Subject: A serving and greeting robot for our pilot restaurants

Hello,

We're a start-up that rents out service robots. Three restaurants have agreed to a pilot, so we need the first units on their floors soon and will learn from them. We want a wheeled humanoid robot that greets guests and brings drinks to the table. After the pilot we expect 40 a year.

It should look friendly, with a head, two arms and a tray, and stand under 1.45 m. With the tray out it must pass an 800 mm doorway and turn round in a 1.2 m aisle. Two people lift it into a van, so keep it under 75 kg. The tray carries 0.8 kg, level, between 0.85 and 1.05 m above the floor. The other hand holds 0.3 kg.

It works indoors, at 3.5 km/h or more, for 4 hours on a charge. Expect 1 in 12 ramps and door sills of 12 mm. It must stay put on a ramp when the power is cut, yet staff must be able to push it away by hand. A 100 N shove at its shoulders, from any side, mustn't tip it.

Drinks will be spilt on it, and children will touch it: no fingers drawn in at the wheels. It needs an emergency stop that we can take into an ISO 13482 assessment. It must see, hear and speak, and carry a small screen that a standing guest can read from 1 m. An operator steers it with a handheld remote.

This is a mid-priced machine. Cost matters, but a robot that fails in front of guests costs us more. Our builder is a small sheet-metal and machine shop with two fitters. There's no money for hard moulds, and we'll want to change covers after the pilot.

Regards,
Operations, pilot programme

**Design reasoning**

**What the restaurant floor asks**

I budget 60 kg, but my estimate by assemblies adds up to 67 kg. I size the drives for 68 kg with payload, or 167 N a wheel, and check tipping at 60 kg.

- Ramp of 1 in 12: 68 x 9.81 x 0.083 = 55 N, or 2.1 N m at each of four 300 mm wheels.
- Sill of 12 mm: 167 N x 59 mm = 9.8 N m at the climbing wheel.
- Shove: 100 N at the shoulder axis, 822 mm up, is 82 N m.

**Four driven wheels that turn by skidding**

Two driven wheels with castors would be cheaper. But a 75 mm castor needs a push of 1.08 times its load to mount a 12 mm sill, and a 300 mm wheel only 0.43. Car-type steering can't turn on the spot. So all four wheels are driven, and the robot steers by their speed difference.

The price is scrub. On a floor with a friction of 0.8, each wheel needs 0.8 x 167 x 225/301 x 0.15 = 15 N m. The hub drive gives 16 N m rated and 24 peak. At 75 rpm it runs 4.2 km/h.

The track is 400 mm. At 60 kg it resists tipping with 589 N x 0.2 m = 118 N m. A 300 mm track would give 88 N m, too close to 82 once the springs lean. The 7 kg battery hangs low, in a belly box 134 mm above the floor.

**Keeping four wheels on an uneven floor**

On a rigid frame one wheel would lift at a sill. A trailing arm would spring it, but 15 N m of drive on a 100 mm arm shifts 150 N, nearly the whole wheel load. Each fork therefore slides straight up and down on a size 20 profile rail, with 15 mm of bump and 7 mm of droop on a 10 N/mm coil-over.

The fork is one 12 mm leg of 6061-T6, laser-cut and then milled for rail and drive from one zero. The hub drive carries the wheel on its own output bearings, so no second leg or axle has to line up. The tyre is solid, so it can't puncture. It sits between two A356 rim halves, sand-cast from cheap patterns, turned, and joined by six M6 screws.

**A steel base and one column**

The chassis is welded from S235 tube, mostly 25 x 25 x 2, with 6 mm cheeks, which suits this shop. A 40 mm square aluminium extrusion carries chest, arms and head. The shove bends its foot by 100 N x 0.358 m = 36 N m, under 7 MPa even across the end threads and with a diagonal shove. Laser-cut 8 mm plates make the chest frame.

**Arms that hold a tray level**

Each arm has shoulder pitch, shoulder roll and elbow. The forearm curves by 60 degrees, so the tray is level when pitch and elbow add up to 120. With the upper arm horizontal, the tray floor is 949 mm up and its centre 296 mm ahead of the shoulder.

The payload then asks 0.8 x 9.81 x 0.296 = 2.3 N m. With links, elbow servo and tray I estimate 4.6 N m at the worst reach, against 5 rated. The elbow needs an estimated 1.8 against 2. Both servos have spring-applied brakes, so a stop doesn't drop the glasses.

Hanging the arm on the servo's horn would save parts. But the arm's middle stands 111 mm outboard, so a 100 N press there puts 11 N m of tilt into the servo. A hollow shaft in two 25 x 37 x 7 bearings takes it instead, and lets the arm's lead through.

**A head that can't wind up its leads**

The pan servo stands beside the neck and drives it 2 to 1 through spur gears, which leaves a 16 mm bore for two leads with their plugs. A pin in a slot of the large gear stops the pan at about 84 degrees each way. Dowels hold the gears' centres at 40.5 mm.

**Covers without hard moulds**

At 40 a year an injection mould would be paid off over too few shells, and the pilot will change them. The six large shells are vacuum-formed from 3 mm ABS with at least 3 degrees of draft. Face and skull share one tool. Smaller covers and ribs are printed in PA12, mostly 2 to 2.5 mm thick in the covers, with pegs or lips on most of those that are glued. Window and visor are formed from tinted polycarbonate.

**Spills and fingers**

Gutters drain the hip's seam, a coaming rings the column's opening, and a foam-sealed hatch covers the fuse block. Bay walls and upturned decks shut off the wheel wells. A guard follows the top 90 degrees of each tyre at 4 mm. Lips on the fork covers come as close beside tyre and rim. The shells of arms and head meet edge to edge, without seals.

**Power, stop and push**

The battery gives 48 V x 15 Ah = 720 Wh, or 5.1 hours at 140 W. All loads at peak take 36 A, under the 50 A fuse.

The stop button opens two contactors in series through a two-channel relay. On a ramp the rolling wheels feed the rail behind open contactors and could hold the brakes off. So a third relay contact removes each driver's enable, and the brakes close. A knob at each hub lifts its brake for pushing, and keeps the contactors open meanwhile.

**Bought parts and leads**

Hub drives, servos, slides, dampers, converters, computer, lidar, cameras, sonars and display are bought. Wheel leads hang in a loop for the springing. Arm and head leads run inside the shafts.

**Building and servicing it**

1. Weld the chassis. Build each fork on the bench and bolt it to its cheek.
2. Fit decks, column and hip.
3. Fit the chest frame with its drives. Screw each shoulder shaft to its horn, and tighten its bearing housing last, so that the two don't fight.
4. Build up arms and head. Fit the chest shell, then the back, then fist and tray.
5. Slide the battery box in between the rear wheels and lift it under the rails.

For service the back comes off by four screws, with the arms in place. Behind it are the servo fuses and the chest's screws.

**Check against the brief**

- Height under 1.45 m: met, 1.29 m.
- Mass under 75 kg: met on the 67 kg estimate; weigh the first unit.
- Doorway of 800 mm: met, 606 mm from tray to opposite wheel cover.
- Aisle of 1.2 m: met for room, as the tray sweeps a 0.97 m circle. The turn takes 15 of the 16 N m rated at each wheel, so it's to be tested on a grippy floor.
- Level tray at 0.85 to 1.05 m: met at 0.95 m.
- Payloads of 0.8 and 0.3 kg: not shown for the tray, as a load at its middle leaves only 8% in hand at the shoulder on my estimate. Met for the other hand, which at the same reach asks 0.9 N m where the tray's load asks 2.3. A load 100 mm off the middle adds up to 0.8 N m, which at the worst reach passes the rated torque of shoulder and elbow, though not their peak. To be measured, and stronger servos chosen if these can't lift so. Once the tray is level, the brakes carry it while the motors rest. They're specified to hold 10 and 4 N m, against 5.4 and 2.6 with the load off the middle. To be tested with the laden tray over a sill, which jolts it.
- Speed of 3.5 km/h: met, 4.2.
- Four hours: not shown, as the average draw of 140 W is assumed. It gives 5.1 on the full charge and 4.1 on 80% of it. The draw is to be measured.
- Ramp and sill: met on drive torque, with 2.1 and 9.8 of 16 N m, and on spring travel, with 12 of 15 mm. Staying put isn't shown: each brake must hold 2.1 N m at its wheel, which is still to be specified and tested.
- Pushing by hand: missed. Someone must reach under the robot to four knobs, on a ramp it can roll off once the last is turned, and the 40 to 1 hub gears still drag. One sprung lever at the back must lift all four brakes by cable, and close them when let go. Still to be worked out are the cables' way to the sprung forks, the lever's pull, and the push that the gears then ask.
- Shove of 100 N: 118 against 82 N m when rigid. The springs' lean takes some of that, so to be tested.
- Spills: missed at the chest, and to be tested at the arms. As the arms' shells have no seals, their servos are splash-proof. The chest is open by 1 mm round the neck collar and 3 mm round the shoulder shafts, with bare servo boards inside: it needs seals there, which aren't in the model yet.
- Fingers: missed ahead of the tyres, and to be tested beside them. Lips on the fork covers leave 4 mm beside tyre and rim, as over the tread. Flat edges would leave 8.5 mm beside the tyre, which may admit a small child's fingertip, and 14.5 beside the rim. Ahead of each tyre the bare tread still runs down onto the floor and can draw a finger under. A low skirt, or a bumper that stops the drive, must be worked out.
- Screen from 1 m: met on estimate for the text, missed in part for the whole picture. The chest overhangs it, and I estimate that the lower 91% shows at 1 m and 55% at 0.8 m. So all text keeps to the picture's lower half, which shows at both distances.
- Sight, hearing and speech: met, with cameras, microphone and speakers.
- Remote: met, with a two-stick handset that is bought in one set with the receiver.
- Stop and ISO 13482: the two-channel stop is in; assessment to be done.
- Forty a year without hard moulds: met. Mid price: not costed; parts and hours must be, before release, against a price that the buyer has still to name.
- No failures in front of guests: not shown; drives, servos and flexing leads need an endurance run.

One more need is missed, an arm that stands up to guests: one who leans on the middle of the tray with 100 N puts 30 N m on the shoulder, three times the servo's peak. The shaft's drive pins stand it, with 103 MPa on their holes against a yield of 276; the servo's gears may not. The elbow gets 11 N m against 4. Each needs a slipping clutch, set between the laden tray's torque and the servo's peak, so that the arm sinks instead of breaking. It costs room at the horn; that room and the clutch's make have still to be worked out.

**Open points**

The model that follows doesn't have these yet: the brake lever, the arms' clutches, the chest's seals, and the skirt or bumper ahead of the tyres.

- Its release waits for all four, so the first units have no date yet.
- The screen's layout can come later.

design.py (build123d, millimetres) builds the pieces and their assembly, and ends with product, the parts list, where each made piece names the folder of its shop programs. Its other words: bodies: what moves as one, the first standing still; joins: how the copies of a body hold; joints: a tree, each at 0 in the pose drawn; stops: copies that meet at the end of a range; couples: gears, screws, belts and cables; rolls: how it runs on the floor; springs: their two ends; cables: drawn only; order: each copy with the way it comes from, and how far; show: about six seconds of the product at work; along: threaded on before the wire is fixed; yearly: how many are made in a year; spec: the ratings, loads, sizes and flows of such a product; drives: what moves each axis; tools: tool points with their payload. Part 1 of 5:

FILE: design.py
"""Wheeled humanoid service robot: four sprung forks with in-wheel drives, two three-axis arms, a tray and a pan-and-tilt head."""
import functools
import math
from bisect import bisect
from itertools import accumulate

from build123d import *


UP, DOWN = (Align.CENTER, Align.CENTER, Align.MIN), (Align.CENTER, Align.CENTER, Align.MAX)
CUT = Mode.SUBTRACT
CLEAR = {3: 3.4, 4: 4.5, 5: 5.5, 6: 6.6, 8: 9}  # clearance holes
PITCH = {3: 0.5, 4: 0.7, 5: 0.8, 6: 1, 8: 1.25}
SUNK_HEAD = {3: 6.72, 4: 8.96, 6: 13.44}  # ISO 10642
LEAD, TIGHT, SLIP, PIN_PLAY = 0.5, 0.01, -0.02, 0.03  # lead-in chamfers; seats over their nominal diameter: k5 and g6; a reamed hole over its drive pin
WALL, PRINT_WALL, SEAM = 3, 2.5, 0.5  # of formed and printed shells, and the gap at a trimmed edge
DRAFT = math.tan(math.radians(3))  # of the vacuum-formed shells
BOND = 0.2  # glue line
LIP_R = 0.5  # on a printed lip that would run out to a knife edge
EDGE_BREAK = 0.3  # brushed by hand onto the cut edges of panels that are too long for the tumbler
DROP_IN = 0.2  # a milled slot over the width of the bought unit that is screwed into it
PEG_D, SMALL_PEG_D, PEG_PLAY = 6, 3, 2 * BOND  # the pegs that place a glued piece in its shell
PEG_HOLE = PEG_D + PEG_PLAY
LAP, LAP_T = 8, 2.5  # how far a rib's flange runs under each shell at a seam, and its thickness
FOAM, FOAM_GROOVE = 3, 2  # square foam seals, and the depth of their grooves
INSERT_D, INSERT_L = 5, 8  # M4 heat-set inserts
PILOT, TAPPING_CLEAR = {2.9: 2.3, 3.5: 2.8}, 3.9  # for thread-forming screws
CLINCH = {4: (5.4, 7.9), 5: (6.4, 8.7)}  # self-clinching nuts: hole and body
DOWEL_D, DOWEL_L, DOWEL_GRIP, DOWEL_SUNK = 4, 12, 0.02, 7  # ISO 2338; its hole in the neck plate is reamed so much under, and it is pressed so far in
FORK_FLOOR, ARM_FLOOR = 4, 3.6  # what lies under the heads of the covers' sunk screws
SPINE_TAPPED, EDGE_TAPPED, WRIST_TAPPED, TAP_RUN_OUT = 18, 12, 10, 3  # depths of blind threads, and how much deeper they are drilled


def grid(dx, dy):
    return [(x, y) for x in (-dx, dx) for y in (-dy, dy)]


def circle_of(count, diameter, start=0):
    return [(diameter / 2 * math.cos(a), diameter / 2 * math.sin(a)) for a in (math.radians(start + 360 * k / count) for k in range(count))]


# ---- Wheels. z runs outboard along the axle from the tyre's middle.
TRACK, WHEELBASE = 400, 450
TYRE_D, TYRE_W, TYRE_WIDEST, TREAD_BLOCKS, TREAD_DEPTH = 300, 76, 126, 36, 3.5
BEAD_D, BEAD_HALF, RIM_D, RIM_HALF = 203, 28, 216, 32  # 8 inch rim
BEAD_STRETCH = 3  # the tyre's bore is so much smaller than the rim
RIM_BORE, RIM_SPIGOT_D, RIM_SPIGOT, RIM_DRAFT = 190, 198, 3, 2
RIM_BOLTS, RIM_BOSS_D, RIM_TAPPED = circle_of(6, 178), 19, 14
INNER_HUB_D, INNER_HUB_END, INNER_OPENING, OUTER_HUB_D = 104, -24, 86, 76

# ---- Hub drives, in the wheel's frame. Each carries its wheel on its own output bearings
DRIVE_D, DRIVE_END, DRIVE_PILOT_D, DRIVE_PILOT_L, DRIVE_HOLES, DRIVE_TAPPED = 80, 10, 56, 5, circle_of(6, 68), 10
TAIL_D, TAIL_END, KNOB_D = 50, 100, 30  # brake and encoder, and the knob that lifts the brake by hand
FLANGE_D, FLANGE_FACE, FLANGE_PILOT_D, FLANGE_HOLES, FLANGE_PIN, FLANGE_PIN_D = 70, 22, 40, circle_of(6, 56), (0, 28), 6
RIM_PIN_HOLE = FLANGE_PIN_D + 0.1  # the pilot alone centres the wheel; the pin clocks it, and backs up the grip of the six screws

# ---- Forks and their springing, all under the covers. Each slides straight up and down, so that drive and brake forces don't shift the wheel loads
LEG_GAP, LEG_T, LEG_R, LEG_WAIST, LEG_NECK, LUG_R = 46.5, 12, 50, 72, 48, 13
LEG_OUT = LEG_GAP + LEG_T
COVER_HOLES = [(0, 70), (0, 130)]
BOW_T, BOW_W, BOW_UNDER, BOW_TOP, BOW_END, BOW_HOLES = 4, 50, 158, 192, 58, [(-18, 182), (18, 182)]
GUARD_GAP, GUARD_ARC, GUARD_SCREWS, GUARD_PAD, GUARD_CLIP_AT = 4, 90, (-31, 31), (40, 14), 30  # no finger is drawn into that gap; the clip stands so many degrees from the top
SLIDE_L, SLIDE_W, SLIDE_H, SLIDE_WAIST, SLIDE_PITCH, SLIDE_SINK, SLIDE_GROOVE, SLIDE_Z = 140, 20, 17.5, 14.6, 60, 8.5, 2, 372  # profile rail, size 20
SLIDE_HOLES = [(k * SLIDE_PITCH, 0) for k in (-1, 0, 1)]
CARRIAGE_H, CARRIAGE_GAP, CARRIAGE_L, CARRIAGE_BODY, CARRIAGE_FLANGE, CARRIAGE_HOLES, CARRIAGE_Z = 30, 4.6, 77.5, (50.5, 42), (63, 10), grid(20, 26.5), 388
SLIDE_X = TRACK / 2 - LEG_OUT + SLIDE_GROOVE
BUMP, DROOP = 15, 7
DAMPER_L, DAMPER_OFFSET, DAMPER_TOP, EYE_W, EYE_WASHER = 110, 50, 440, 24, 4
GLAND_Z, SPRING_D, SPRING_WIRE, SPRING_SEATS = 72, 26, 3, (16, 92)

# ---- Chassis
TUBE, TUBE_WALL, TUBE_R, VENT_D, RAIL_X, RAIL_L, RAIL_Z = 25, 2, 3, 4, 95, 530, 330
BRIDGE_W, BRIDGE_H, BRIDGE_L, BRIDGE_Z = 40, 30, 360, 418
RAIL_TOP, BRIDGE_TOP = RAIL_Z + TUBE, BRIDGE_Z + BRIDGE_H
CROSS_L, POST_L, BRACE_L = 2 * RAIL_X - TUBE, BRIDGE_Z - RAIL_TOP, 2 * RAIL_X + TUBE
CHEEK_T, CHEEK_W = 6, 68
BRACE_Y, BRACE_TOP, BRACE_NUTS = 240, 463, 92
DECK_NUTS, BOX_NUTS, RIVET_NUT_HOLE, RIVET_NUT_HEAD = (50, 200), 130, 7, 1
SEAT_W, SLAB_T, FOOT_BOLTS = 104, 8, grid(40, 40)
DECK_T, DECK_W, DECK_FROM = 4, 206, 18
DECK_Z = RAIL_TOP + RIVET_NUT_HEAD
DECK_TOP = DECK_Z + DECK_T
OUTRIGGER_T, OUTRIGGER_L, OUTRIGGER_W, OUTRIGGER_H, OUTRIGGER_TIP = 3, 310, 28, 50, 22  # on the bridge's ends, under the sides of the hip's roof; the dampers pass its tips
OUTRIGGER_NOTCH, OUTRIGGER_NUTS = (34, 9), [(-14, -100), (-14, 100)]  # the gutter passes in a notch

# ---- Electronics bay: the decks are its floor and the hip its roof and ends; walls, cheeks and the decks' upturned corners shut it off from the wheel wells
BAY_X, BAY_T, BAY_GAP, BAY_TOP, BAY_NUTS, BAY_POST_NUT, BAY_HOLE = RAIL_X + TUBE / 2 + RIVET_NUT_HEAD, 2, 4, 456, 100, 10, 6
DECK_END, DECK_NOSE = {-1: 302, 1: 295}, (55, 354)  # 5 inside the hip, in front and behind
UPTURN_X, UPTURN_R, UPTURN_FROM, UPTURN_TOP = BRACE_L / 2 + CHEEK_T, 5, (WHEELBASE + CHEEK_W) / 2 + 2, 96
UPTURN_ROWS = [(0, 30, 20), (5, 78, 20), (18, UPTURN_TOP, 8)]  # its edge follows the hip: back from the deck's end, height, corner radius
UPTURN_WAYS, LEAD_SLOT, DECK_WAYS = [(276, 36), (275, 68)], 7, [(-72, 283), (-49, 283)]  # for the wheel's lead, which is laid in through a slot; for the sonars'; for the supply

# ---- Belly box
BOX_W, BOX_L, BOX_Z, BOX_T, BOX_R = 164, 364, 134, 1.5, 2
BOX_H = RAIL_Z - RIVET_NUT_HEAD - BOX_Z
BOX_FLANGE = 25
BATTERY, TERMINALS = (158, 270, 130), [(-40, 90), (40, 90)]  # minus, then plus
TERMINAL_TOP, TERMINAL_TAPPED, FUSE_BAR = BATTERY[2] + 4, 14, 3
CHARGE_PORT = (40, 120)  # on the battery
PAD, PAD_SQUEEZED = (140, 25, 6), 4  # foam under the top strap
STRAP_W, STRAP_T, STRAP_TAB, STRAP_HOLE, CLINCH_HOLE = 30, 2, 28, 18, CLINCH[4][0]
STRAP_Z, END_STRAP_Y, END_STRAP_Z = BOX_T + BATTERY[2] + PAD_SQUEEZED, BATTERY[1] / 2 + 1, 70  # one strap lies over the battery, and one at each end
STRAP_SCREWS = [(0, STRAP_Z + STRAP_HOLE), *((s * (END_STRAP_Y + STRAP_HOLE), END_STRAP_Z) for s in (-1, 1))]
PANEL_Z, POWER_X, SWITCH_X, FUSE_X, CHARGE_X, GX16_HOLE = 165, -52, -5, 34, 60, 16.2  # on the rear wall
PANEL_HOLES = [(POWER_X, 29.3), (SWITCH_X, 22.3), (FUSE_X, 12.2), (CHARGE_X, GX16_HOLE)]
BOX_FLANGE_HOLE = RAIL_X - BOX_W / 2 + BOX_T

# ---- Bought electrical units: width, depth, height, fixing holes; and their places on the decks
DRIVER, DRIVER_HOLES, DRIVERS_AT = (124, 83, 25), grid(57, 30), [(0, -212), (0, 141)]
CONVERTER, CONVERTER_HOLES, CONVERTERS_AT = (74, 74, 32), [(0, -32), (0, 32)], [(-42, 59), (42, 59)]
CONTACTOR, CONTACTOR_HOLES, CONTACTORS_AT = (66, 40, 48), [(-27, 0), (27, 0)], [(-50, 206), (-50, 250)]
FUSE_BLOCK, FUSE_BLOCK_HOLES, FUSE_BLOCK_AT = (96, 44, 26), [(-42, 0), (42, 0)], (34, 206)
RELAY, RELAY_HOLES, RELAY_AT = (110, 24, 45), [(-49, 0), (49, 0)], (0, -45)
RADIO, RADIO_HOLES, RADIO_AT = (34, 66, 16), [(0, -28), (0, 28)], (78, -115)
EAR_T = 3  # their fixing ears
CONTROL_BOARD, CONTROL_HOLES, CONTROL_AT = (130, 84), grid(60, 37), (-15, -113)
SERVO_BOARD, SERVO_BOARD_HOLES, SERVO_BOARD_AT = (60, 90), grid(25, 40), (62, 665)
BOARD_T, STANDOFF = 1.6, 8
CONTROL_SOCKETS = {"rear right": (-46, 33), "fan": (-29, 33), "relay": (-14, 33), "servos": (1, 33), "rear driver": (16, 33), "supply": (30, 33), "rear left": (46, 33),
                   "front right": (-46, -33), "front driver": (-5, -33), "computer": (12, -33), "radio": (29, -33), "front left": (46, -33),
                   "front left brake": (58, -12), "front right brake": (-58, -12), "rear right brake": (-58, 6), "rear left brake": (58, 6)}
SERVO_SOCKETS = {"supply": (0, -34), "bus in": (-21, -18), "bus out": (21, -18), "first": (-19, 30), "second": (0, 30), "third": (19, 30)}
COMPUTER, COMPUTER_HOLES, COMPUTER_Z = (115, 111, 48), grid(47.5, 47.5), 650
FAN_SIDE, FAN_T, FAN_HOLES = 60, 15, [(-25, -25), (25, 25)]
CAMERA_HOLES, LENS_D, LENS_L = [(-17, 0), (17, 0)], 22, 16
DISPLAY, DISPLAY_BOARD, DISPLAY_HOLES = (105, 67, 11), 126, grid(58, 28)  # 4.3 inch
LIDAR, LIDAR_Y, LIDAR_DROP, LIDAR_HOLES = (60, 30, 30), -226, 9, [(-36, -16), (36, -16)]  # about its lenses; its middle lies so far under them
AUDIO_HOLES = [(-22, 0), (22, 0)]
GROMMET_HOLE, PANEL_WAYS, HEAD_WAY = 16, [(-45, 76), (45, 76)], [(66, 0)]
BACK_SOCKET = (58, -73)  # on the chest panel, for the back's stop button and fan

# ---- Spine and chest frame
FOOT_Z, FOOT_W, HIP_SCREWS = BRIDGE_TOP + SLAB_T, 156, grid(68, 42)
SPINE, SPINE_VOID, SPINE_BOLTS = 40, 28, grid(14, 14)
SPINE_Z, SPINE_TOP = FOOT_Z + SLAB_T, 762
CHEST_HALF, CHEST_DEPTH, CHEST_TOP, CHEST_BOLT_Y = 90, 80, 854, 32
PANEL_W, PANEL_T, PANEL_FROM, PANEL_TO, PANEL_SCREWS = 190, 4, 560, 745, (575, 730)
RIB_T, RIB_X, RIB_FIXINGS = 5, (80, 92, 108), [(87, 576), (87, 731)]  # lugs, inner and outer edge
RIB_BARS, RIB_BAR_Y, RIB_ARM_D, RIB_PLAY = (540, 720, 778), 12, 12, 0.1
FLANK_Z, FLANK_LEAN = {-1: RIB_BARS[:1], 1: RIB_BARS[::2]}, 1.5  # the screws in the back stand on the quarters, where a driver passes behind the arms
LUG_SCREWS, LUG_SIDE, LUG_PEG = [(101, 562), (122, 750)], 14, (-48, 722)  # the chest is screwed to the ribs from inside, once the back is off

# ---- Servos. z is the output, x runs to the tail: head, tail, width, depth; holes in the sides; holes in the face
BIG_SERVO, BIG_SIDE, BIG_FACE = (24, 40, 44, 60), (-12, 24), grid(20, 9)
SMALL_SERVO, SMALL_SIDE, SMALL_FACE = (12, 70, 29, 34), (12, 28), [(x, y) for x in (17, 30) for y in (-9, 9)]
HORN_D, HORN_H, HORN_PILOT, HORN_HOLES = 24, 4, 6, circle_of(4, 16, 45)
HORN_PINS, HORN_PIN_D, HORN_PIN_L = [(-8, 0), (8, 0)], 4, 5  # they carry the torque
IDLER_BEARING, IDLER_T, IDLER_PLAY = (8, 16, 5), 3.5, 0.04  # 688, set in retaining compound
BIG_HORN, SMALL_HORN = BIG_SERVO[3] / 2 + HORN_H, SMALL_SERVO[3] / 2 + HORN_H

# ---- Bearing cartridge of the shoulders and the neck. z runs from the face of the pitch servo's horn
JOINT_BEARING, BEARING_GAP = (25, 37, 7), 6  # 6805
SHAFT_STICK, SHAFT_L, SHAFT_D, SHAFT_BORE, SHAFT_FLOOR = 4, 69, 28, 22, 27
END_FLOAT, RING_RELIEF_D = 0.4, 38  # a shoulder's shaft is screwed to its horn, so its outer rings float by so much each way, between the housing's lip and a relief in the plate
NECK_SHAFT_L, NECK_BORE, NECK_SHAFT_END = 79, 16, 2
SHAFT_SHOULDER = SHAFT_STICK + 2 * JOINT_BEARING[2] + BEARING_GAP
SHAFT_FLANGE_D, SHAFT_FLANGE_T, SHAFT_SPIGOT_D, SHAFT_WINDOW_D, SHAFT_WINDOW_Z = 44, 6, 26, 14, 38
CIRCLIP_GROOVE, CIRCLIP_SLOT, CIRCLIP_T = 23.9, 1.3, 1.2  # DIN 471, 25 x 1.2
HOUSING_D, HOUSING_FLANGE_D, HOUSING_FLANGE_T, HOUSING_LIP, HOUSING_BORE, HOUSING_HOLES = 46, 66, 6, 3, 34, circle_of(4, 56, 45)
HOUSING_DOWELS, COLLAR_SCREWS = circle_of(2, 56), circle_of(2, 56, 90)  # used at the neck
YOKE_W, YOKE_H, YOKE_L, YOKE_T, YOKE_REACH, YOKE_HOLES, BAND_SCREWS = 55, 75, 40, 6, 42, grid(14, 10), (-24, 10)
YOKE_GAP, YOKE_STEP = BIG_SERVO[2] + 0.1, 16  # milled for the servo, down to the step
MODULE, PINION_TEETH, GEAR_TEETH, GEAR_W, BACKLASH = 1.5, 18, 36, 8.5, 0.15
GEAR_HUB_D, PINION_ROOM = 32, 32
GEAR_D, GEAR_CHAMFER = MODULE * (GEAR_TEETH + 2), 1  # the tips are chamfered below, where they pass the pan servo's horn
MOUNT_W, MOUNT_Y, MOUNT_WEB, MOUNT_H, MOUNT_SLOT = 50, (8, 56), 15, 25, SMALL_SERVO[2] + DROP_IN  # the pan servo's saddle, about the pinion's axis; its cheeks fit the servo's case
MOUNT_POCKET, MOUNT_SCREWS, MOUNT_DOWELS, MOUNT_TAPPED = (35, 5), [(x, y) for x in (-20, 20) for y in (15, 49)], [(-20, 32), (20, 32)], 10  # the pocket takes the heads of the servo's screws
KEY, KEY_L, KEY_SUNK, KEYWAY_DEEP = 4, 12, 2.5, 1.8  # DIN 6885 A
GEAR_CENTRES = MODULE * (PINION_TEETH + GEAR_TEETH) / 2
GEAR_DROP = SLAB_T + MOUNT_WEB - HORN_H - SHAFT_STICK  # to the gear's underside
GEAR_H = GEAR_DROP + SHAFT_STICK - CIRCLIP_SLOT
KEY_Z = 1 + KEY_L / 2 - GEAR_DROP

# ---- Arms
SHOULDER_Z = 822
SHOULDER_X = CHEST_HALF + HORN_H + SHAFT_L + YOKE_REACH
UPPER_ARM, BALL_R, BAND_HALF, PEAR_END, PEAR_END_R = 190, 58, 24, 112, 37
ELBOW_R, ELBOW_NECK_R, TONGUE_HALF, SHELL_GAP = 41, 27, 19.5, 1.5
FOREARM_STRAIGHT, FOREARM_BEND_R, FOREARM_BEND = 65, 100, 60
FOREARM_ROWS = [(20, 29.5), (42, 32), (65, 35), (86, 38), (107, 41), (128, 43), (149, 44), (169, 45)]  # along its middle line, radius
FOREARM_L = FOREARM_STRAIGHT + FOREARM_BEND_R * math.radians(FOREARM_BEND)
LINK_T, LINK_W, LINK_R, JOGGLE_AT, JOGGLE_ANGLE = 3, 25, 3, 50, 40
PEAR_SCREWS, COVER_SCREWS, FOREARM_SCREWS = (82, 98), (136, 148), (75, 135)
WRIST_H, WRIST_SCREWS, HAND_SEAT = 16, (-6.5, 6.5), 8
TRAY_D, TRAY_RIM, TRAY_BOSS_D = 250, 12, 102
FIST_D, FIST_L = 98, 50
POSES = {"left": (1, 18, -3, 15), "right": (-1, 50, -3, 55)}  # side, then pitch, roll and elbow from the hanging arm
PITCH_RANGE, ROLL_RANGE, ELBOW_RANGE = (-40, 150), (-3, 90), (-35, 85)

# ---- Neck and head
NECK_Z = CHEST_TOP - SHAFT_STICK
TILT_Z = NECK_Z + NECK_SHAFT_L + YOKE_REACH
PAN_RANGE, TILT_RANGE = (-80, 80), (-20, 20)
STOP_R, STOP_SLOT_W, STOP_SLOT_DEEP, STOP_OVERRUN = 21, 5, 3.5, 3  # the pan's end stops: a pin in the neck plate runs in a slot in the gear's idle half
STOP_PIN, STOP_SWEEP = [(0, -STOP_R)], PAN_RANGE[1] + STOP_OVERRUN
COLLAR_D, COLLAR_H = 76, 68
BRACKET_H, BRACKET_FLANGE, BRACKET_W, BRACKET_HOLES = 59, 20, 36, [(14, -10), (14, 10)]
HEAD_PLATE, HEAD_PLATE_SCREW = (190, 56, 4), (84, 16)
HEAD_PLATE_Z = TILT_Z + BRACKET_H
# Shell rows: height, half width, front, back
HEAD_ROWS = [(z, half, -reach, reach, full, full) for z, half, reach, full in ((884, 109, 126, 2.3), (1010, 119, 136, 2.4), (1070, 126, 140, 2.65), (1140, 129, 139, 2.65), (1289, 126, 131, 2.55))]
HEAD_ENDS, HEAD_EDGE = ((95, "dome"), (85, "dome")), 907
VISOR = [(-160, 996, 5), (-76, 1026, 22), (-46, 1112, 30), (-70, 1152, 22), (-160, 1140, 5)]  # seen from the side
VISOR_T, HEAD_CAMERA, LENS_HOLE = 3, (0, -120, 1080), 23
LENS_RING = 27  # of a camera's seat, in the shell
BROW, BROW_T = [(-170, 1118), (-30, 1134)], 7  # the lower edge of the visor's raised top band, seen from the side
VISOR_PEGS, CROWN_SCREW = [(-60, 1133), (60, 1133)], (40, 12)  # the band's pegs pass through the visor
EAR, EAR_Z, EAR_FLOOR, EAR_OUT = (45, 66), 1056, 100, 144
EAR_SCREWS, EAR_HOLE, EAR_SEAT, EAR_WAY, RIB_WAY = grid(14, 46), TAPPING_CLEAR, 131, 40, 24
BADGE_AT, BADGE_D, BADGE_LEAN = (0, -126, 1238), 52, 35
MIC_AT, MIC_D, MIC_WALL, BOOM_D, MIC_STEM, MIC_HOLE = (0, -135, 933), 36, 3, 12, 18, 10  # the ball clears the chest with the head fully bowed and turned
BOOM_WAY = [(-128, -14, 1004), (-120, -44, 972), (-99, -83, 947), (-58, -118, 936), (-10, -134, MIC_AT[2])]

# ---- Torso
TORSO_ROWS = [(432, 141, -312, 163, 2.2, 2.75), (467, 135, -292, 150, 2.2, 2.75), (495, 129, -264, 138, 2.2, 2.75), (525, 123, -210, 126, 2.3, 2.85), (565, 119, -170, 118, 2.4, 2.95), (620, 122, -156, 116, 2.55, 3.05),
              (680, 131, -150, 120, 2.65, 3.15), (718, 139, -162, 126, 2.9, 3.15), (748, 143, -196, 126, 3.4, 3.15), (785, 144, -210, 126, 3.8, 3.15), (868, 143, -204, 125, 3.8, 3.15)]
TORSO_ENDS = (None, (34, "flat"))
SKINS = {"head": (HEAD_ROWS, HEAD_ENDS), "torso": (TORSO_ROWS, TORSO_ENDS)}
NECK_HOLE, SHOULDER_HOLE = COLLAR_D + 2, SHAFT_D + 6
WINDOW_W, WINDOW_Z, WINDOW_H, WINDOW_T = 160, 674, 90, 2
DISPLAY_AT = (0, -130, 667)  # its glass stands close behind the window and low in it, where the chest above hides least of it
TIE = [(0, 744), (20, 768), (20, 846), (-20, 846), (-20, 768)]
OVAL, OVAL_RIM, OVAL_PROUD, OVAL_Z, OVAL_PAD = (40, 11), 3, 2.2, 499, (44, 22)  # the pad behind it carries the lidar
BELLY_Z, BELLY_RISE = (512, 626), 3  # the raised panel under the window; it runs out where the belly leans at 45 degrees
TORSO_GAP = 3.5  # over the hip's roof: it clears the screw heads there
WINDOW_BORDER, WINDOW_PEGS, TIE_PEGS = 7, [(-62, 632.5), (62, 632.5)], [(0, 785), (0, 825)]
STOP_Z, STOP_HOLE, CHEST_FAN_AT = 752, 22.5, (0, 104, 605)
VENT_HOLE, VENT_HOLES = 6, [(0, 0), *circle_of(6, 16), *circle_of(12, 32), *circle_of(18, 48)]

# ---- Hip cover: half its plan (x, y, corner radius; negative in a hollow), and how far it draws in with height
HIP_PLAN = [(58, -362, 16), (122, -303, -30), (252, -303, 50), (252, -135, 100), (236, -60, -100), (236, 60, -100), (252, 135, 100), (252, 303, 50)]
HIP_ROWS = [(296, -4.1), (308, -3.4), (335, -1.8), (365, -0.1), (395, 1.7), (418, 4), (437, 9), (452, 18), (462, 32), (SPINE_Z + WALL, 52)]
HIP_TOP, HIP_EDGE, HIP_SEAM = HIP_ROWS[-1][0], 345, -30
CHIN = [(70, HIP_EDGE), (52, 308)]
ROOF_WAY = (54, 90, 12)  # for the spine and the harness
COAMING, COAMING_T, COAMING_H = (76, 99, 21), 4, 16  # keeps what is spilt out of that way
GUTTER_X, GUTTER_W, GUTTER_T, GUTTER_CHANNEL, GUTTER_PEG = 80, 30, 6, (10, 4), (180, 10)  # under the seam
HATCH, HATCH_Y, HATCH_LIP, HATCH_SEAL, HATCH_SCREWS = (84, 34, 10), 188, 1.7, (67, 31.3, 7), [(-75, 0), (75, 0)]  # over fuses, contactor and rear driver
TRIM_PEGS, TRIM_PEG_Z = [(-12, 0), (12, 0)], 360
NOSE_CAMERA, HIP_FAN_AT = (0, -346, 387), (0, 287, 396)
SONAR_AT, SONAR_HOLE, SONAR_BODY = (233, 284, 420), 25, 19
TRIM_ROWS = [(342, 143, 259, -326, -208), (358, 150, 258, -323, -210), (374, 158, 257, -318, -213), (386, 166, 256, -312, -217), (394, 178, 255, -306, -225)]  # z, x from, x to, y from, y to

# ---- Fork covers, about the middle of the front left wheel
FORK_SIDE = [(-115, 204, 26), (-115, 92, 200), (-76, -66, 62), (58, -66, 56), (58, 204, 26)]  # y, z, corner radius
FORK_HALF, FORK_EDGE_R, FORK_WALL, SLOT_HALF, SLOT_TOP = 76, 20, 2, 46.5, 113
FORK_BROW, FORK_RAMP, FORK_WELL = 186, (8, 42), (62, -108, 150)  # the well leaves 30 under the hip's edge at full bump
FORK_LIP, FORK_LIP_TOP = RIM_HALF + GUARD_GAP, 110  # the covers' lips run in so far beside the rim, and end under the wheel guard
HUB_CAP_D, HUB_CAP_END = 76, 111
EYES, EYE_D = [(18, 145), (38, 145)], 12


# ======== Helpers ========

def frame(origin, z=(0, 0, 1), x=None):
    return Location(Plane(origin, x_dir=x, z_dir=z))


def rod(start, way, d, length):
    return Solid.make_cylinder(d / 2, length, Plane(start, z_dir=way))


def block(x0, x1, y0, y1, z0, z1):
    return Solid.make_box(abs(x1 - x0), abs(y1 - y0), abs(z1 - z0), Plane((min(x0, x1), min(y0, y1), min(z0, z1))))


def holes(points, d, z0=-200, z1=200):
    """Holes along z in the piece that is being built."""
    add([rod((x, y, z0), (0, 0, 1), d, z1 - z0) for x, y in points], mode=CUT)


def countersinks(points, size, z, way=-1):
    r = SUNK_HEAD[size] / 2
    add([Solid.make_cone(r, 0, r, Plane((x, y, z), z_dir=(0, 0, way))) for x, y in points], mode=CUT)


def half_section(points):
    """The face (r, z) that a round piece is revolved from."""
    return Face(Wire.make_polygon([(r, 0, z) for r, z in points]))


def rounded_outline(corners, z=0):
    """A closed outline through corners (x, y, radius)."""
    turns = []
    for k, (x, y, r) in enumerate(corners):
        p, r = Vector(x, y, z), abs(r)
        a, b = ((Vector(*corners[i % len(corners)][:2], z) - p).normalized() for i in (k - 1, k + 1))
        half = math.radians(a.get_angle(b)) / 2
        turns.append((p + a * (r / math.tan(half)), p + (a + b).normalized() * (r / math.sin(half) - r), p + b * (r / math.tan(half))))
    edges = []
    for (_, _, r), turn, after in zip(corners, turns, turns[1:] + turns[:1]):
        edges += ([Edge.make_three_point_arc(*turn)] if r else []) + [Edge.make_line(turn[2], after[0])]
    return Wire(edges)


def rounded_box(dx, dy, r, z=0):
    return rounded_outline([(-dx, -dy, r), (dx, -dy, r), (dx, dy, r), (-dx, dy, r)], z)


def inset_box(size, by, z=0):
    dx, dy, r = size
    return rounded_box(dx - by, dy - by, r - by, z)


def drawn_in(corners, by, shrink=1, least=4):
    """The corners of an anticlockwise outline, moved inward."""
    out = []
    for k, (x, y, r) in enumerate(corners):
        p = Vector(x, y)
        a, b = (p - Vector(*corners[k - 1][:2])).normalized(), (Vector(*corners[(k + 1) % len(corners)][:2]) - p).normalized()
        na, nb = Vector(-a.Y, a.X), Vector(-b.Y, b.X)
        q = p + (na + nb) * (by / (1 + na.dot(nb)))
        out.append((q.X, q.Y, max(r - shrink * by, least) if r > 0 else r - by * (shrink == 1)))
    return out


def prism(outline, plane, start, end):
    return Solid.extrude(plane.offset(start) * Face(outline), plane.z_dir * (end - start))


def oval(a, b, x=0, y=0):
    return Pos(x, y) * Wire([Edge.make_ellipse(a, b)])


def half_outline(row, side):
    """Points at even steps round the front (-1) or back (1) half of a row. For the draft its flanks draw in from the seam, and the rows of an end tip."""
    z, half, front, back, n_front, n_back, tip = row
    reach, power = (back, n_back) if side > 0 else (front, n_front)
    turns = [k * math.pi / 400 for k in range(401)]
    fine = [Vector(half * math.copysign(abs(math.cos(t)) ** (2 / power), math.cos(t)), reach * (abs(math.sin(t)) ** (2 / power) if 0 < k < 400 else 0)) for k, t in enumerate(turns)]
    run = [0, *accumulate((b - a).length for a, b in zip(fine, fine[1:]))]
    spots = [(bisect(run, s := run[-1] * k / 14) - 1, s) for k in range(1, 14)]
    points = [fine[0], *(fine[i] + (fine[i + 1] - fine[i]) * ((s - run[i]) / (run[i + 1] - run[i])) for i, s in spots), fine[-1]]
    return [Vector(p.X * (1 - DRAFT * abs(p.Y) / half), p.Y, z - tip * DRAFT * abs(p.Y)) for p in points]


def closing_rows(row, depth, how):
    """Rows that close an end over depth, as a dome, or flat with a round edge."""
    z, half, front, back, *fullness = row
    out = []
    for f in (0.12, 0.2, 0.3, 0.4, 0.5, 0.6, 0.7, 0.8, 0.87, 0.93, 0.97, 0.99, 1):
        keep, edge = (f, 0) if how == "dome" else (1, abs(depth) * (1 - f))
        out.append((z + depth * (1 - math.sqrt(1 - f * f)), half * keep - edge, front * keep + edge, back * keep - edge, *fullness))
    return out


def even(rows, count=36):
    """Rows at even steps, on curves that pass through the given ones and never overshoot them."""
    steps = [math.hypot(b[0] - a[0], max(abs(v - u) for u, v in zip(a[1:4], b[1:4]))) for a, b in zip(rows, rows[1:])]
    rates = [[(v - u) / h for u, v in zip(a, b)] for a, b, h in zip(rows, rows[1:], steps)]
    slopes = [rates[0], *([2 * p * q / (p + q) if p * q > 0 else 0 for p, q in zip(a, b)] for a, b in zip(rates, rates[1:])), rates[-1]]
    out = []
    for i in range(count):
        s, k = i * sum(steps) / (count - 1), 0
        while k < len(steps) - 1 and s > steps[k]:
            s, k = s - steps[k], k + 1
        t, h = s / steps[k], steps[k]
        out.append([(1 + 2 * t) * (1 - t) ** 2 * a + t * (1 - t) ** 2 * h * p + t * t * (3 - 2 * t) * b + t * t * (t - 1) * h * q for a, b, p, q in zip(rows[k], rows[k + 1], slopes[k], slopes[k + 1])])
    return out


@functools.cache
def sculpted(name, side, wall=0, riser=0):
    """The front (-1) or back (1) half of head or torso; with wall, the body so far inside it, which runs 1 past the seam, and on by the riser of its tool."""
    rows, ends = SKINS[name]
    rows = [(*row, (k == len(rows) - 1) - (k == 0)) for k, row in enumerate(rows)]
    for way, how in zip((1, -1), ends):
        first, *rest = rows[::way]
        rows = ((closing_rows(first, way * how[0], how[1]) if how else [first]) + rest)[::way]
    rows = even(rows)
    net, wires = [half_outline(row, side) for row in rows], []
    for i, ((z, *_, tip), points) in enumerate(zip(rows, net)):
        ways = [Vector(-DRAFT, s * side, -s * tip * DRAFT) for s in (1, -1)]
        along = [ways[0], *(b - a for a, b in zip(points, points[2:])), ways[1]]
        upward = [b - a for a, b in zip(net[max(i - 1, 0)], net[min(i + 1, len(net) - 1)])]
        points = [p - u.cross(v).normalized() * (side * wall) for p, u, v in zip(points, along, upward)]
        for k in (0, -1):
            points[k] += ways[k] * ((-side * (wall > 0) - points[k].Y) / ways[k].Y)
        if i in (0, len(net) - 1):
            points = [Vector(p.X, p.Y, z - tip * (wall + DRAFT * side * p.Y)) for p in points]
        curve = Edge.make_spline(points, [way * (points[2] - points[1]).length for way in ways], parameters=list(range(len(points))), scale=False)
        beyond = [points[-1] + ways[1] * riser, points[0] - ways[0] * riser] if riser else []
        wires.append(Wire([curve, *Wire.make_polygon([points[-1], *beyond, points[0]], close=False).edges()]))
    return Solid.make_loft(wires)


def on_skin(name, side, start, way):
    """The frame on a half of head or torso where a line from inside leaves it; z points outward."""
    at, normal = max(sculpted(name, side).find_intersection_points(Axis(start, way)), key=lambda hit: hit[0].dot(way))
    return frame(at, normal if normal.dot(way) > 0 else -normal, normal.cross(Vector(0, 0, 1)))


def along_forearm(s):
    """The frame on the forearm's middle line, s from the elbow; the hand lies toward its -z."""
    bend = math.degrees(max(s - FOREARM_STRAIGHT, 0) / FOREARM_BEND_R)
    return Pos(0, -FOREARM_BEND_R, -min(s, FOREARM_STRAIGHT)) * Rot(-bend, 0, 0) * Pos(0, FOREARM_BEND_R, 0)


def gear_outline(teeth):
    """Involute teeth of 20 degrees; one tooth stands on +x."""
    pitch_r = MODULE * teeth / 2
    base, tip, root = pitch_r * math.cos(math.radians(20)), pitch_r + MODULE, pitch_r - 1.25 * MODULE
    involute = lambda r: math.tan(a := math.acos(min(base / r, 1))) - a
    half = lambda r: (math.pi * MODULE / 2 - BACKLASH) / 2 / pitch_r + involute(pitch_r) - involute(r)
    radii = [max(base, root) + (tip - max(base, root)) * k / 4 for k in range(5)]
    spot = lambda r, a: Vector(r * math.cos(a), r * math.sin(a))
    edges, step = [], 2 * math.pi / teeth
    for a in (k * step for k in range(teeth)):
        for s in (-1, 1):
            edges.append(Edge.make_spline([spot(r, a + s * half(r)) for r in radii]))
            if root < base:
                edges.append(Edge.make_line(spot(root, a + s * half(root)), spot(base, a + s * half(root))))
        edges.append(Edge.make_three_point_arc(spot(tip, a - half(tip)), spot(tip, a), spot(tip, a + half(tip))))
        edges.append(Edge.make_three_point_arc(spot(root, a + half(root)), spot(root, a + step / 2), spot(root, a + step - half(root))))
    return Face(Wire.combine(edges)[0])


# ======== Standard parts ========

def hex_socket(z, across, depth):
    add(Solid.extrude(Face(Wire.make_polygon([(x, y, z) for x, y in circle_of(6, across / math.cos(math.pi / 6))])), (0, 0, -depth)), mode=CUT)


def shank(d, length):
    tip = min(0.12 * d, 0.6)
    return [(0, -length), (d / 2 - tip, -length), (d / 2, tip - length)]


@functools.cache
def make_cap_screw(d, length):  # ISO 4762
    head, key = {3: (5.5, 2.5), 4: (7, 3), 5: (8.5, 4), 6: (10, 5), 8: (13, 6)}[d]
    with BuildPart() as screw:
        revolve(half_section([*shank(d, length), (d / 2, 0), (head / 2, 0), (head / 2, 0.9 * d), (0.45 * head, d), (0, d)]), Axis.Z)
        hex_socket(d, key, 0.55 * d)
    return screw.part


@functools.cache
def make_sunk_screw(d, length):  # ISO 10642
    r = SUNK_HEAD[d] / 2
    with BuildPart() as screw:
        revolve(half_section([*shank(d, length), (d / 2, d / 2 - r), (r, 0), (0, 0)]), Axis.Z)
        hex_socket(0, {3: 2, 4: 2.5, 6: 4}[d], 0.44 * d)
    return screw.part


@functools.cache
def make_button_screw(d, length):  # ISO 7380
    head, high, key = {4: (7.6, 2.2, 2.5), 5: (9.5, 2.75, 3), 8: (14, 4.4, 5)}[d]
    with BuildPart() as screw:
        with BuildSketch(Plane.XZ):
            with BuildLine():
                Polyline((0.7 * key, high), (0, high), *shank(d, length), (d / 2, 0), (head / 2, 0), (head / 2, 0.15 * high))
                RadiusArc((head / 2, 0.15 * high), (0.7 * key, high), -0.6 * head)
            make_face()
        revolve(axis=Axis.Z)
        hex_socket(high, key, 0.6 * high)
    return screw.part


@functools.cache
def make_tapping_screw(d, length):
    head, high = 1.89 * d, 0.83 * d
    with BuildPart() as screw:
        revolve(half_section([(0, -length), (0.1 * d, -length), (d / 2, 0.8 * d - length), (d / 2, 0), (head / 2, 0), (head / 2, 0.58 * high), (0.34 * head, high), (0, high)]), Axis.Z)
        with Locations((0, 0, high), Location((0, 0, high), (0, 0, 90))):
            Box(d, 0.2 * d, high, mode=CUT)
    return screw.part


@functools.cache
def make_lock_nut(d):  # ISO 7040
    across, body, high = {8: (13, 6.8, 9.2)}[d]
    with BuildPart() as nut:
        with BuildSketch():
            RegularPolygon(across / 2, 6, major_radius=False)
        extrude(amount=body)
        with Locations((0, 0, body)):
            Cone(0.47 * across, 0.4 * across, high - body, align=UP)
        holes([(0, 0)], d)
    return nut.part


@functools.cache
def make_ring(bore, outside, length):  # washers, spacers and springs
    with BuildPart() as ring:
        Cylinder(outside / 2, length, align=UP)
        holes([(0, 0)], bore)
    return ring.part


@functools.cache
def make_bearing_ring(size, inner):
    bore, outside, width = size
    part_line = bore + 0.32 * (outside - bore)
    with BuildPart() as ring:
        if inner:
            add(make_ring(bore, part_line, width))
        else:  # with its balls and seals
            lip, rim = outside / 2 - 0.15 * (outside - bore), outside / 2
            revolve(half_section([(part_line / 2 + 0.05, 0.3), (lip, 0.3), (lip, 0), (rim, 0), (rim, width), (lip, width), (lip, width - 0.3), (part_line / 2 + 0.05, width - 0.3)]), Axis.Z)
    return ring.part


def make_circlip():  # DIN 471, 25 x 1.2
    inner, lug, back, gap = CIRCLIP_GROOVE / 2, 4.4, 3, 4.2
    with BuildPart() as ring:
        with BuildSketch():
            with Locations((0, 0.2 * back)):
                Circle(inner + 0.8 * back)
            with Locations((0, -0.6 * inner)):
                Rectangle(gap + 8, inner + lug, align=(Align.CENTER, Align.MAX))
            Circle(inner + lug, mode=Mode.INTERSECT)
            Circle(inner, mode=CUT)
            Rectangle(gap, inner + 2 * lug, align=(Align.CENTER, Align.MAX), mode=CUT)
        extrude(amount=CIRCLIP_T)
        holes([(-4.1, -13.8), (4.1, -13.8)], 2)
    return ring.part


def make_rivet_nut():  # M5, as set in a 2 mm wall
    r = RIVET_NUT_HOLE / 2
    with BuildPart() as nut:
        revolve(half_section([(2.5, -12), (r - 0.4, -12), (r, -11.6), (r, 0), (5, 0), (5, RIVET_NUT_HEAD), (2.8, RIVET_NUT_HEAD), (2.8, -6.5), (2.5, -6.5)]), Axis.Z)
    return nut.part


def make_insert():  # M4, heat-set
    with BuildPart() as insert:
        Cylinder(INSERT_D / 2, INSERT_L, align=DOWN)
        holes([(0, 0)], 4)
    return insert.part


def make_grommet():  # for a plate of 4; its small lip is pushed through
    with BuildPart() as grommet:
        r = GROMMET_HOLE / 2
        revolve(half_section([(5, -2), (r - 0.5, -2), (r + 0.8, 0), (r, 0), (r, PANEL_T), (r + 2.5, PANEL_T), (r + 2, PANEL_T + 2), (5, PANEL_T + 2)]), Axis.Z)
    return grommet.part


def make_cable_bush(hole, rim):  # its rim lies on z = 0
    with BuildPart() as bush:
        r = hole / 2
        revolve(half_section([(r - 1, -4.5), (r - 0.4, -4.5), (r, -4), (r, 0), (r + 1.5, 0), (r + 1.5, rim), (r - 0.4, rim), (r - 1, rim - 0.6)]), Axis.Z)
    return bush.part


def make_gear_key():  # DIN 6885 A; it lies along x on z = 0
    with BuildPart() as key:
        with BuildSketch():
            SlotOverall(KEY_L, KEY)
        extrude(amount=KEY)
    return key.part


def foam_loop(size, z0, z1):
    return prism(rounded_box(*size), Plane.XY, z0, z1).cut(prism(inset_box(size, FOAM), Plane.XY, z0, z1))


def make_foam_seal(size):  # at its free thickness
    with BuildPart() as seal:
        add(foam_loop(size, 0, FOAM))
    return seal.part


@functools.cache
def make_clinch_nut(d):
    hole, body = CLINCH[d]
    with BuildPart() as nut:
        Cylinder(body / 2, 2, align=UP)
        Cylinder(hole / 2, 0.9, align=DOWN)
        holes([(0, 0)], d)
    return nut.part


def make_dowel(d):  # ISO 2338, ISO 8734
    with BuildPart() as dowel:
        Cylinder(d / 2, DOWEL_L, align=UP)
        chamfer(dowel.edges().filter_by(GeomType.CIRCLE), d / 10)
    return dowel.part


@functools.cache
def make_standoff(length):  # M3, male and female
    with BuildPart() as standoff:
        with BuildSketch():
            RegularPolygon(5.5 / 2, 6, major_radius=False, rotation=30)
        extrude(amount=length)
        Cylinder(1.5, 6, align=DOWN)
        holes([(0, 0)], 3, length - 6, length)
    return standoff.part


@functools.cache
def make_panel_nut(d, across, high):
    with BuildPart() as nut:
        with BuildSketch():
            RegularPolygon(across / 2, 6, major_radius=False)
        extrude(amount=high)
        holes([(0, 0)], d)
    return nut.part



def tyre_section():
    """Radius along x, width along y."""
    crown, bead, half = TYRE_D / 2, (BEAD_D - BEAD_STRETCH) / 2, TYRE_W / 2
    with BuildSketch(mode=Mode.PRIVATE) as section:
        with BuildLine():
            Polyline((bead, 0), (bead, BEAD_HALF), (RIM_D / 2 + 0.5, BEAD_HALF), (RIM_D / 2 + 2, RIM_HALF + 1))
            ThreePointArc((RIM_D / 2 + 2, RIM_HALF + 1), (TYRE_WIDEST, half), (crown - 9, half - 4))
            ThreePointArc((crown - 9, half - 4), (crown - 2.4, half - 18), (crown, 4))
            Line((crown, 4), (crown, 0))
            mirror(about=Plane.XZ)
        make_face()
    return section.sketch.face()


def make_tyre():
    with BuildPart() as tyre:
        revolve(Plane.XZ * tyre_section(), Axis.Z)
        floor = TYRE_D / 2 - TREAD_DEPTH
        add([make_ring(2 * (floor - drop), TYRE_D + 10, 3).moved(Pos(0, 0, z - 1.5)) for z, drop in ((-17, 1.5), (0, 0), (17, 1.5))], mode=CUT)
        step = 360 / TREAD_BLOCKS
        sipes = [Rot(0, 0, step * (k + (s > 0) / 2)) * Pos(floor + 4.6, 0, s * 8.5) * Rot(s * 22, 0, 0) * block(-5, 5, -1.8, 1.8, -9.2, 9.2) for k in range(TREAD_BLOCKS) for s in (-1, 1)]
        sipes += [Rot(0, 0, step * (k + (s < 0) / 2)) * Pos(floor - 4, 0, s * 30) * Rot(0, -s * 22, 0) * block(0, 10, -1.6, 1.6, -8, 8) for k in range(TREAD_BLOCKS) for s in (-1, 1)]
        add(sipes, mode=CUT)
    return tyre.part


def make_wheel_motor():  # gearbox and motor in the wheel; brake and encoder in the tail
    r, pilot, tail, step = DRIVE_D / 2, (DRIVE_PILOT_D + SLIP) / 2, TAIL_D / 2, -LEG_GAP - DRIVE_PILOT_L
    with BuildPart() as motor:
        revolve(half_section([(0, -12), (26, -12), (26, -5), (20.03, -5), (20.03, DRIVE_END), (r - 1, DRIVE_END), (r, DRIVE_END - 1), (r, -LEG_GAP), (pilot, -LEG_GAP), (pilot, step + 1), (pilot - 1, step), (tail, step),
                              (tail, 2 - TAIL_END), (tail - 2, -TAIL_END), (0, -TAIL_END)]), Axis.Z)
        holes(DRIVE_HOLES, 5, -LEG_GAP, DRIVE_TAPPED - LEG_GAP)
        add(block(-tail, tail, tail - 9, tail, -76, -58), mode=CUT)  # a flat, where its moulded-on lead leaves
    return motor.part


def make_wheel_motor_shaft():  # the output flange, with pilot and drive pin
    r, pilot, back = FLANGE_D / 2, (FLANGE_PILOT_D + SLIP) / 2, DRIVE_END + 0.5
    with BuildPart() as shaft:
        revolve(half_section([(0, -11.8), (25, -11.8), (25, -5.2), (20, -5.2), (20, back), (r, back), (r, FLANGE_FACE), (pilot, FLANGE_FACE), (pilot, FLANGE_FACE + 5), (pilot - 1, FLANGE_FACE + 6), (0, FLANGE_FACE + 6)]), Axis.Z)
        with Locations((*FLANGE_PIN, FLANGE_FACE)):
            Cylinder(FLANGE_PIN_D / 2, 8, align=UP)
        chamfer(shaft.edges().group_by(Axis.Z)[-1], LEAD)
        holes(FLANGE_HOLES, 6)
    return shaft.part


def make_brake_knob():  # flush in the hub cap; a quarter turn lifts the brake and opens the release switch
    with BuildPart() as knob:
        add(rod((0, 0, -HUB_CAP_END), (0, 0, 1), KNOB_D, HUB_CAP_END - TAIL_END))
        add(rod((0, 0, -HUB_CAP_END), (0, 0, 1), KNOB_D - 3, 8).cut(block(-2.5, 2.5, -KNOB_D, KNOB_D, -HUB_CAP_END, 0)), mode=CUT)
    return knob.part


def slide_section(play):
    w, n, h = SLIDE_W / 2 + play, SLIDE_WAIST / 2 + play, SLIDE_H
    side = [(w, -play), (w, 0.45 * h), (n, 0.58 * h), (n, 0.68 * h), (w, 0.8 * h), (w, 0.95 * h + play), (w - 0.05 * h, h + play)]
    return Wire.make_polygon(side + [(-y, z) for y, z in side[::-1]])


def make_slide_rail():  # it lies along x on z = 0
    with BuildPart() as rail:
        add(prism(slide_section(0), Plane.YZ, -SLIDE_L / 2, SLIDE_L / 2))
        holes(SLIDE_HOLES, 6)
        holes(SLIDE_HOLES, 9.5, SLIDE_H - SLIDE_SINK, SLIDE_H)
    return rail.part


def make_slide_carriage():
    length, width = CARRIAGE_BODY
    with BuildPart() as carriage:
        with Locations((0, 0, CARRIAGE_H)):
            Box(length, width, CARRIAGE_H - CARRIAGE_GAP, align=DOWN)
            Box(length, *CARRIAGE_FLANGE, align=DOWN)
        with Locations((0, 0, CARRIAGE_GAP)):
            Box(CARRIAGE_L, width - 1, CARRIAGE_H - CARRIAGE_GAP - 1, align=UP)  # end caps
        add(prism(slide_section(0.05), Plane.YZ, -CARRIAGE_L, CARRIAGE_L), mode=CUT)
        holes(CARRIAGE_HOLES, 6)
    return carriage.part


def damper_eye(z):  # with a bonded rubber bush on a steel tube
    add([rod((-7, 0, z), (1, 0, 0), 21, 14), rod((-EYE_W / 2, 0, z), (1, 0, 0), 14, EYE_W)])
    add(rod((-EYE_W, 0, z), (1, 0, 0), 8.2, 2 * EYE_W), mode=CUT)


def make_damper_body():  # z runs from the chassis's eye to the fork's
    seat = SPRING_SEATS[0]
    with BuildPart() as body:
        revolve(half_section([(0, 7), (6, 7), (6, 12), (SPRING_D / 2, seat - 3), (SPRING_D / 2, seat), (9, seat), (9, GLAND_Z), (4.03, GLAND_Z), (4.03, GLAND_Z - 8), (7.5, GLAND_Z - 8), (7.5, seat), (0, seat)]), Axis.Z)
        damper_eye(0)
    return body.part


def make_damper_rod():  # its piston ends the droop, its rubber bumper the bump
    seat, piston, bumper = SPRING_SEATS[1], GLAND_Z - 8 - DROOP, GLAND_Z + BUMP
    with BuildPart() as piston_rod:
        revolve(half_section([(0, piston - 8), (7.47, piston - 8), (7.47, piston), (4, piston), (4, bumper), (8, bumper), (9, seat), (SPRING_D / 2, seat), (SPRING_D / 2, seat + 3), (6, seat + 5), (6, DAMPER_L - 7), (0, DAMPER_L - 7)]), Axis.Z)
        damper_eye(DAMPER_L)
    return piston_rod.part

def make_damper_spring():
    return make_ring(SPRING_D - 2 * SPRING_WIRE, SPRING_D, SPRING_SEATS[1] - SPRING_SEATS[0])


@functools.cache
def make_servo(big):
    (head, tail, width, depth), sides, face = (BIG_SERVO, BIG_SIDE, BIG_FACE) if big else (SMALL_SERVO, SMALL_SIDE, SMALL_FACE)
    with BuildPart() as case:
        add(block(-head, tail, -width / 2, width / 2, -depth / 2, depth / 2))
        for end, r in zip((0, -1), (6, 12) if big else (3, 3)):
            fillet(case.edges().filter_by(Axis.Z).group_by(Axis.X)[end], r)
        holes([(0, 0)], 8.06, depth / 2 - 7, depth)  # output
        holes(face, 3, depth / 2 - 7, depth)
        add([rod((x, s * width / 2, 0), (0, -s, 0), 3, 7) for x in sides for s in (-1, 1)], mode=CUT)
        holes([(0, 0)], IDLER_BEARING[1] + IDLER_PLAY, -depth, IDLER_BEARING[2] - depth / 2)  # idler bearing's seat
        holes([(0, 0)], 13, -depth, IDLER_BEARING[2] + 1 - depth / 2)
        if big:  # keyed bus sockets, in an end and in the back
            add([block(-head, 4 - head, -5.5, 5.5, 1, 8), block(2 - head, 9 - head, -5.5, 5.5, -depth / 2, 4 - depth / 2)], mode=CUT)
        else:
            add([block(tail - 4, tail, -5.5, 5.5, -3.5, 3.5), block(tail - 14, tail - 7, -5.5, 5.5, -depth / 2, 4 - depth / 2)], mode=CUT)
    return case.part


def make_horn():  # z = 0 is the face that carries the link
    with BuildPart() as horn:
        revolve(half_section([(0, -10), (4, -10), (4, 0.3 - HORN_H), (HORN_D / 2, 0.3 - HORN_H), (HORN_D / 2, 0), (HORN_PILOT / 2 - 0.05, 0), (HORN_PILOT / 2 - 0.05, 1.2), (HORN_PILOT / 2 - 0.35, 1.5), (0, 1.5)]), Axis.Z)
        with Locations(*HORN_PINS):
            Cylinder(HORN_PIN_D / 2, HORN_PIN_L, align=UP)
        chamfer(horn.edges().group_by(Axis.Z)[-1], LEAD)
        holes(HORN_HOLES, 3)
    return horn.part


def eared_case(size, fixings, body, fins=0):
    """A unit on a base plate with screw holes; body is the width and depth of its case."""
    with BuildPart() as unit:
        with BuildSketch():
            RectangleRounded(*size[:2], 3)
        extrude(amount=EAR_T)
        with BuildSketch():
            RectangleRounded(*body, 3)
        extrude(amount=size[2])
        if fins:
            with Locations((0, 0, size[2])), GridLocations(body[0] / (fins + 1), 0, fins, 1):
                Box(3.5, size[1], 12, mode=CUT)
        holes(fixings, CLEAR[4])
    return unit.part


def make_motor_driver():
    with BuildPart() as driver:
        add(eared_case(DRIVER, DRIVER_HOLES, (102, DRIVER[1])))
        with Locations((0, 20, DRIVER[2])), GridLocations(8.5, 0, 11, 1):
            Box(3.5, 60, 12, mode=CUT)  # cooling fins
        with Locations((0, -28, DRIVER[2])), GridLocations(20, 0, 5, 1):
            Box(14, 12, 8, mode=CUT)  # sockets for supply, bus, enable and inhibit
        with Locations((-51, 0, 12), (51, 0, 12)):
            Box(8, 24, 10, mode=CUT)  # motor sockets
    return driver.part


def make_converter():
    return eared_case(CONVERTER, CONVERTER_HOLES, (CONVERTER[0], 52), fins=8)


def make_contactor():
    with BuildPart() as contactor:
        add(eared_case((*CONTACTOR[:2], 8), CONTACTOR_HOLES, (42, CONTACTOR[1])))
        Cylinder(19, CONTACTOR[2] - 8, align=UP)
        with GridLocations(20, 0, 2, 1):
            Cylinder(3, CONTACTOR[2], align=UP)
    return contactor.part


def make_fuse_block():
    with BuildPart() as fuses:
        add(eared_case(FUSE_BLOCK, FUSE_BLOCK_HOLES, (72, FUSE_BLOCK[1])))
        with Locations((0, 0, FUSE_BLOCK[2])), GridLocations(18, 0, 4, 1):
            Box(4, 11, 8, align=UP)  # blade fuses
        with Locations((0, 14, FUSE_BLOCK[2])), GridLocations(26, 0, 3, 1):
            Cylinder(3, 6, align=UP)  # studs: battery, contactor, minus
        with Locations((0, -14, FUSE_BLOCK[2])), GridLocations(18, 0, 4, 1):
            Box(12, 8, 8, mode=CUT)  # a keyed two-pole socket for each branch
    return fuses.part


def make_terminal_fuse():  # its bar lies on the battery's terminal
    with BuildPart() as fuse:
        add(block(-10, 10, -10, 42, 0, FUSE_BAR))
        with Locations((0, 32, FUSE_BAR)):
            Box(20, 20, 16, align=UP)  # the fuse
            Cylinder(3, 25, align=UP)  # its outgoing stud
        holes([(0, 0)], CLEAR[6])
    return fuse.part


def make_safety_relay():
    with BuildPart() as relay:
        add(eared_case(RELAY, RELAY_HOLES, (86, RELAY[1])))
        with Locations((-38, 0, RELAY[2]), (38, 0, RELAY[2])):
            Box(14, RELAY[1], 20, mode=CUT)  # terminal steps
    return relay.part


def make_radio():
    with BuildPart() as radio:
        add(eared_case(RADIO, RADIO_HOLES, (RADIO[0], 45)))
        with Locations((8, -12, 0)):
            Cylinder(4, 62, align=UP)  # aerial
    return radio.part


def make_battery():
    with BuildPart() as battery:
        Box(*BATTERY, align=UP)
        fillet(battery.edges(), 5)
        with Locations(*TERMINALS):
            Cylinder(9, TERMINAL_TOP, align=UP)
        with Locations(CHARGE_PORT):
            Box(16, 9, TERMINAL_TOP, align=UP)
        holes(TERMINALS, 6, TERMINAL_TOP - TERMINAL_TAPPED, TERMINAL_TOP)
    return battery.part


def make_battery_pad():  # at its free thickness
    with BuildPart() as pad:
        Box(*PAD, align=DOWN)
    return pad.part


def make_computer():
    with BuildPart() as computer:
        with BuildSketch(Plane.XY.offset(3)):
            RectangleRounded(*COMPUTER[:2], 10)
        extrude(amount=COMPUTER[2] - 3)
        with Locations(*COMPUTER_HOLES):
            Cylinder(4, 3, align=UP)  # feet
        with Locations((0, 0, COMPUTER[2])), GridLocations(8, 0, 11, 1):
            Box(4, COMPUTER[1], 14, mode=CUT)  # cooling fins
        with Locations((0, -COMPUTER[1] / 2, 22), (0, COMPUTER[1] / 2, 22)), GridLocations(22, 0, 4, 1):
            Box(14, 10, 8, mode=CUT)  # sockets
        holes(COMPUTER_HOLES, 3, 0, 8)
    return computer.part


def make_fan():
    with BuildPart() as fan:
        with BuildSketch():
            RectangleRounded(FAN_SIDE, FAN_SIDE, 4)
            Circle(28.5, mode=CUT)
            Circle(14.5)
        extrude(amount=FAN_T)
        add([Rot(0, 0, 120 * k) * block(13, 29, -2, 2, 0, 2.4) for k in range(3)])  # struts
        add(make_ring(41, 45, 1.5))  # finger guard
        add([Rot(0, 0, 360 / 7 * k) * Pos(0, 0, 8.6) * Rot(35, 0, 0) * block(12, 26, -7, 7, -0.5, 0.5) for k in range(7)])  # blades
        holes(grid(*FAN_HOLES[1]), 4.3)
    return fan.part


def make_camera():  # it looks along z
    with BuildPart() as camera:
        Box(44, 30, 2, align=DOWN)
        Box(24, 24, 9, align=DOWN)
        Cylinder(LENS_D / 2, LENS_L, align=UP)
        with Locations((0, 0, LENS_L)):
            Cone(3, 7, 3, align=DOWN, mode=CUT)
        holes(CAMERA_HOLES, 3.2)
    return camera.part


def make_display():
    with BuildPart() as display:
        Box(DISPLAY_BOARD, DISPLAY[1], 2, align=DOWN)
        Box(*DISPLAY, align=UP)
        Box(80, 40, 9, align=DOWN)  # its controller
        holes(DISPLAY_HOLES, 3.2)
    return display.part


def make_lidar():  # it looks along z; the face of its ears is z = 0
    with BuildPart() as lidar:
        with Locations((0, -LIDAR_DROP)):
            Box(*LIDAR, align=DOWN)
        fillet(lidar.edges().filter_by(Axis.Z), 3)
        with Locations((0, LIDAR_HOLES[0][1])):
            Box(82, 10, 2, align=DOWN)
        with GridLocations(12, 0, 2, 1):
            Cylinder(5, 5, align=UP)  # sender and receiver
        holes(LIDAR_HOLES, 3.2)
    return lidar.part


def make_sonar():
    with BuildPart() as sonar:
        add(rod((0, 0, -8), (0, 0, 1), SONAR_HOLE - BOND, 12))
        chamfer(sonar.edges().group_by(Axis.Z)[-1], 1.2)
        Cylinder(SONAR_BODY / 2, 18, align=DOWN)
    return sonar.part


def make_twin_sonar():  # its board lies behind z = 0
    with BuildPart() as sonar:
        Box(38, 18, 4, align=DOWN)
        with GridLocations(EYES[1][0] - EYES[0][0], 0, 2, 1):
            Cylinder(EYE_D / 2, FORK_WALL, align=UP)
    return sonar.part


def make_speaker():  # its rim lies on z = 0
    with BuildPart() as speaker:
        revolve(half_section([(0, -16), (12.5, -16), (12.5, -8.5), (20, -8.5), (22, -1.5), (25, -1.5), (25, 0), (22, 0), (9, -6), (0, -4)]), Axis.Z)
    return speaker.part


def make_microphone():
    with BuildPart() as capsule:
        Cylinder(9.7 / 2, 4.5, align=UP)
    return capsule.part


def make_audio_module():
    with BuildPart() as module:
        Box(54, 30, 2, align=UP)
        Box(32, 26, 10, align=UP)
        holes(AUDIO_HOLES, CLEAR[3])
    return module.part


def make_stop_button():  # for a 22.5 panel hole; the panel's face is z = 0
    with BuildPart() as body:
        revolve(half_section([(0, -40), (10, -40), (10, -13), (11, -13), (11, 0), (14.75, 0), (14.75, 10), (13.5, 11), (0, 11)]), Axis.Z)
    return body.part


def make_stop_head():
    with BuildPart() as head:
        with Locations((0, 0, 18)):
            Cylinder(20, 14, align=UP)
        fillet(head.edges().group_by(Axis.Z)[-1], 9)
        add(rod((0, 0, 11), (0, 0, 1), 18, 8))
    return head.part


def make_main_switch():  # for a 22.3 panel hole
    with BuildPart() as switch:
        revolve(half_section([(0, -40), (10, -40), (10, -12), (11, -12), (11, 0), (19, 0), (17, 8), (0, 8)]), Axis.Z)
        Box(8, 32, 22, align=UP)
    return switch.part


def make_power_socket():  # SP29, for a 29.3 panel hole
    with BuildPart() as socket:
        revolve(half_section([(0, -22), (11, -22), (11, -12), (14.5, -12), (14.5, 0), (18.5, 0), (18.5, 3), (14, 3), (14, 15), (11.5, 15), (11.5, 3), (0, 3)]), Axis.Z)
    return socket.part
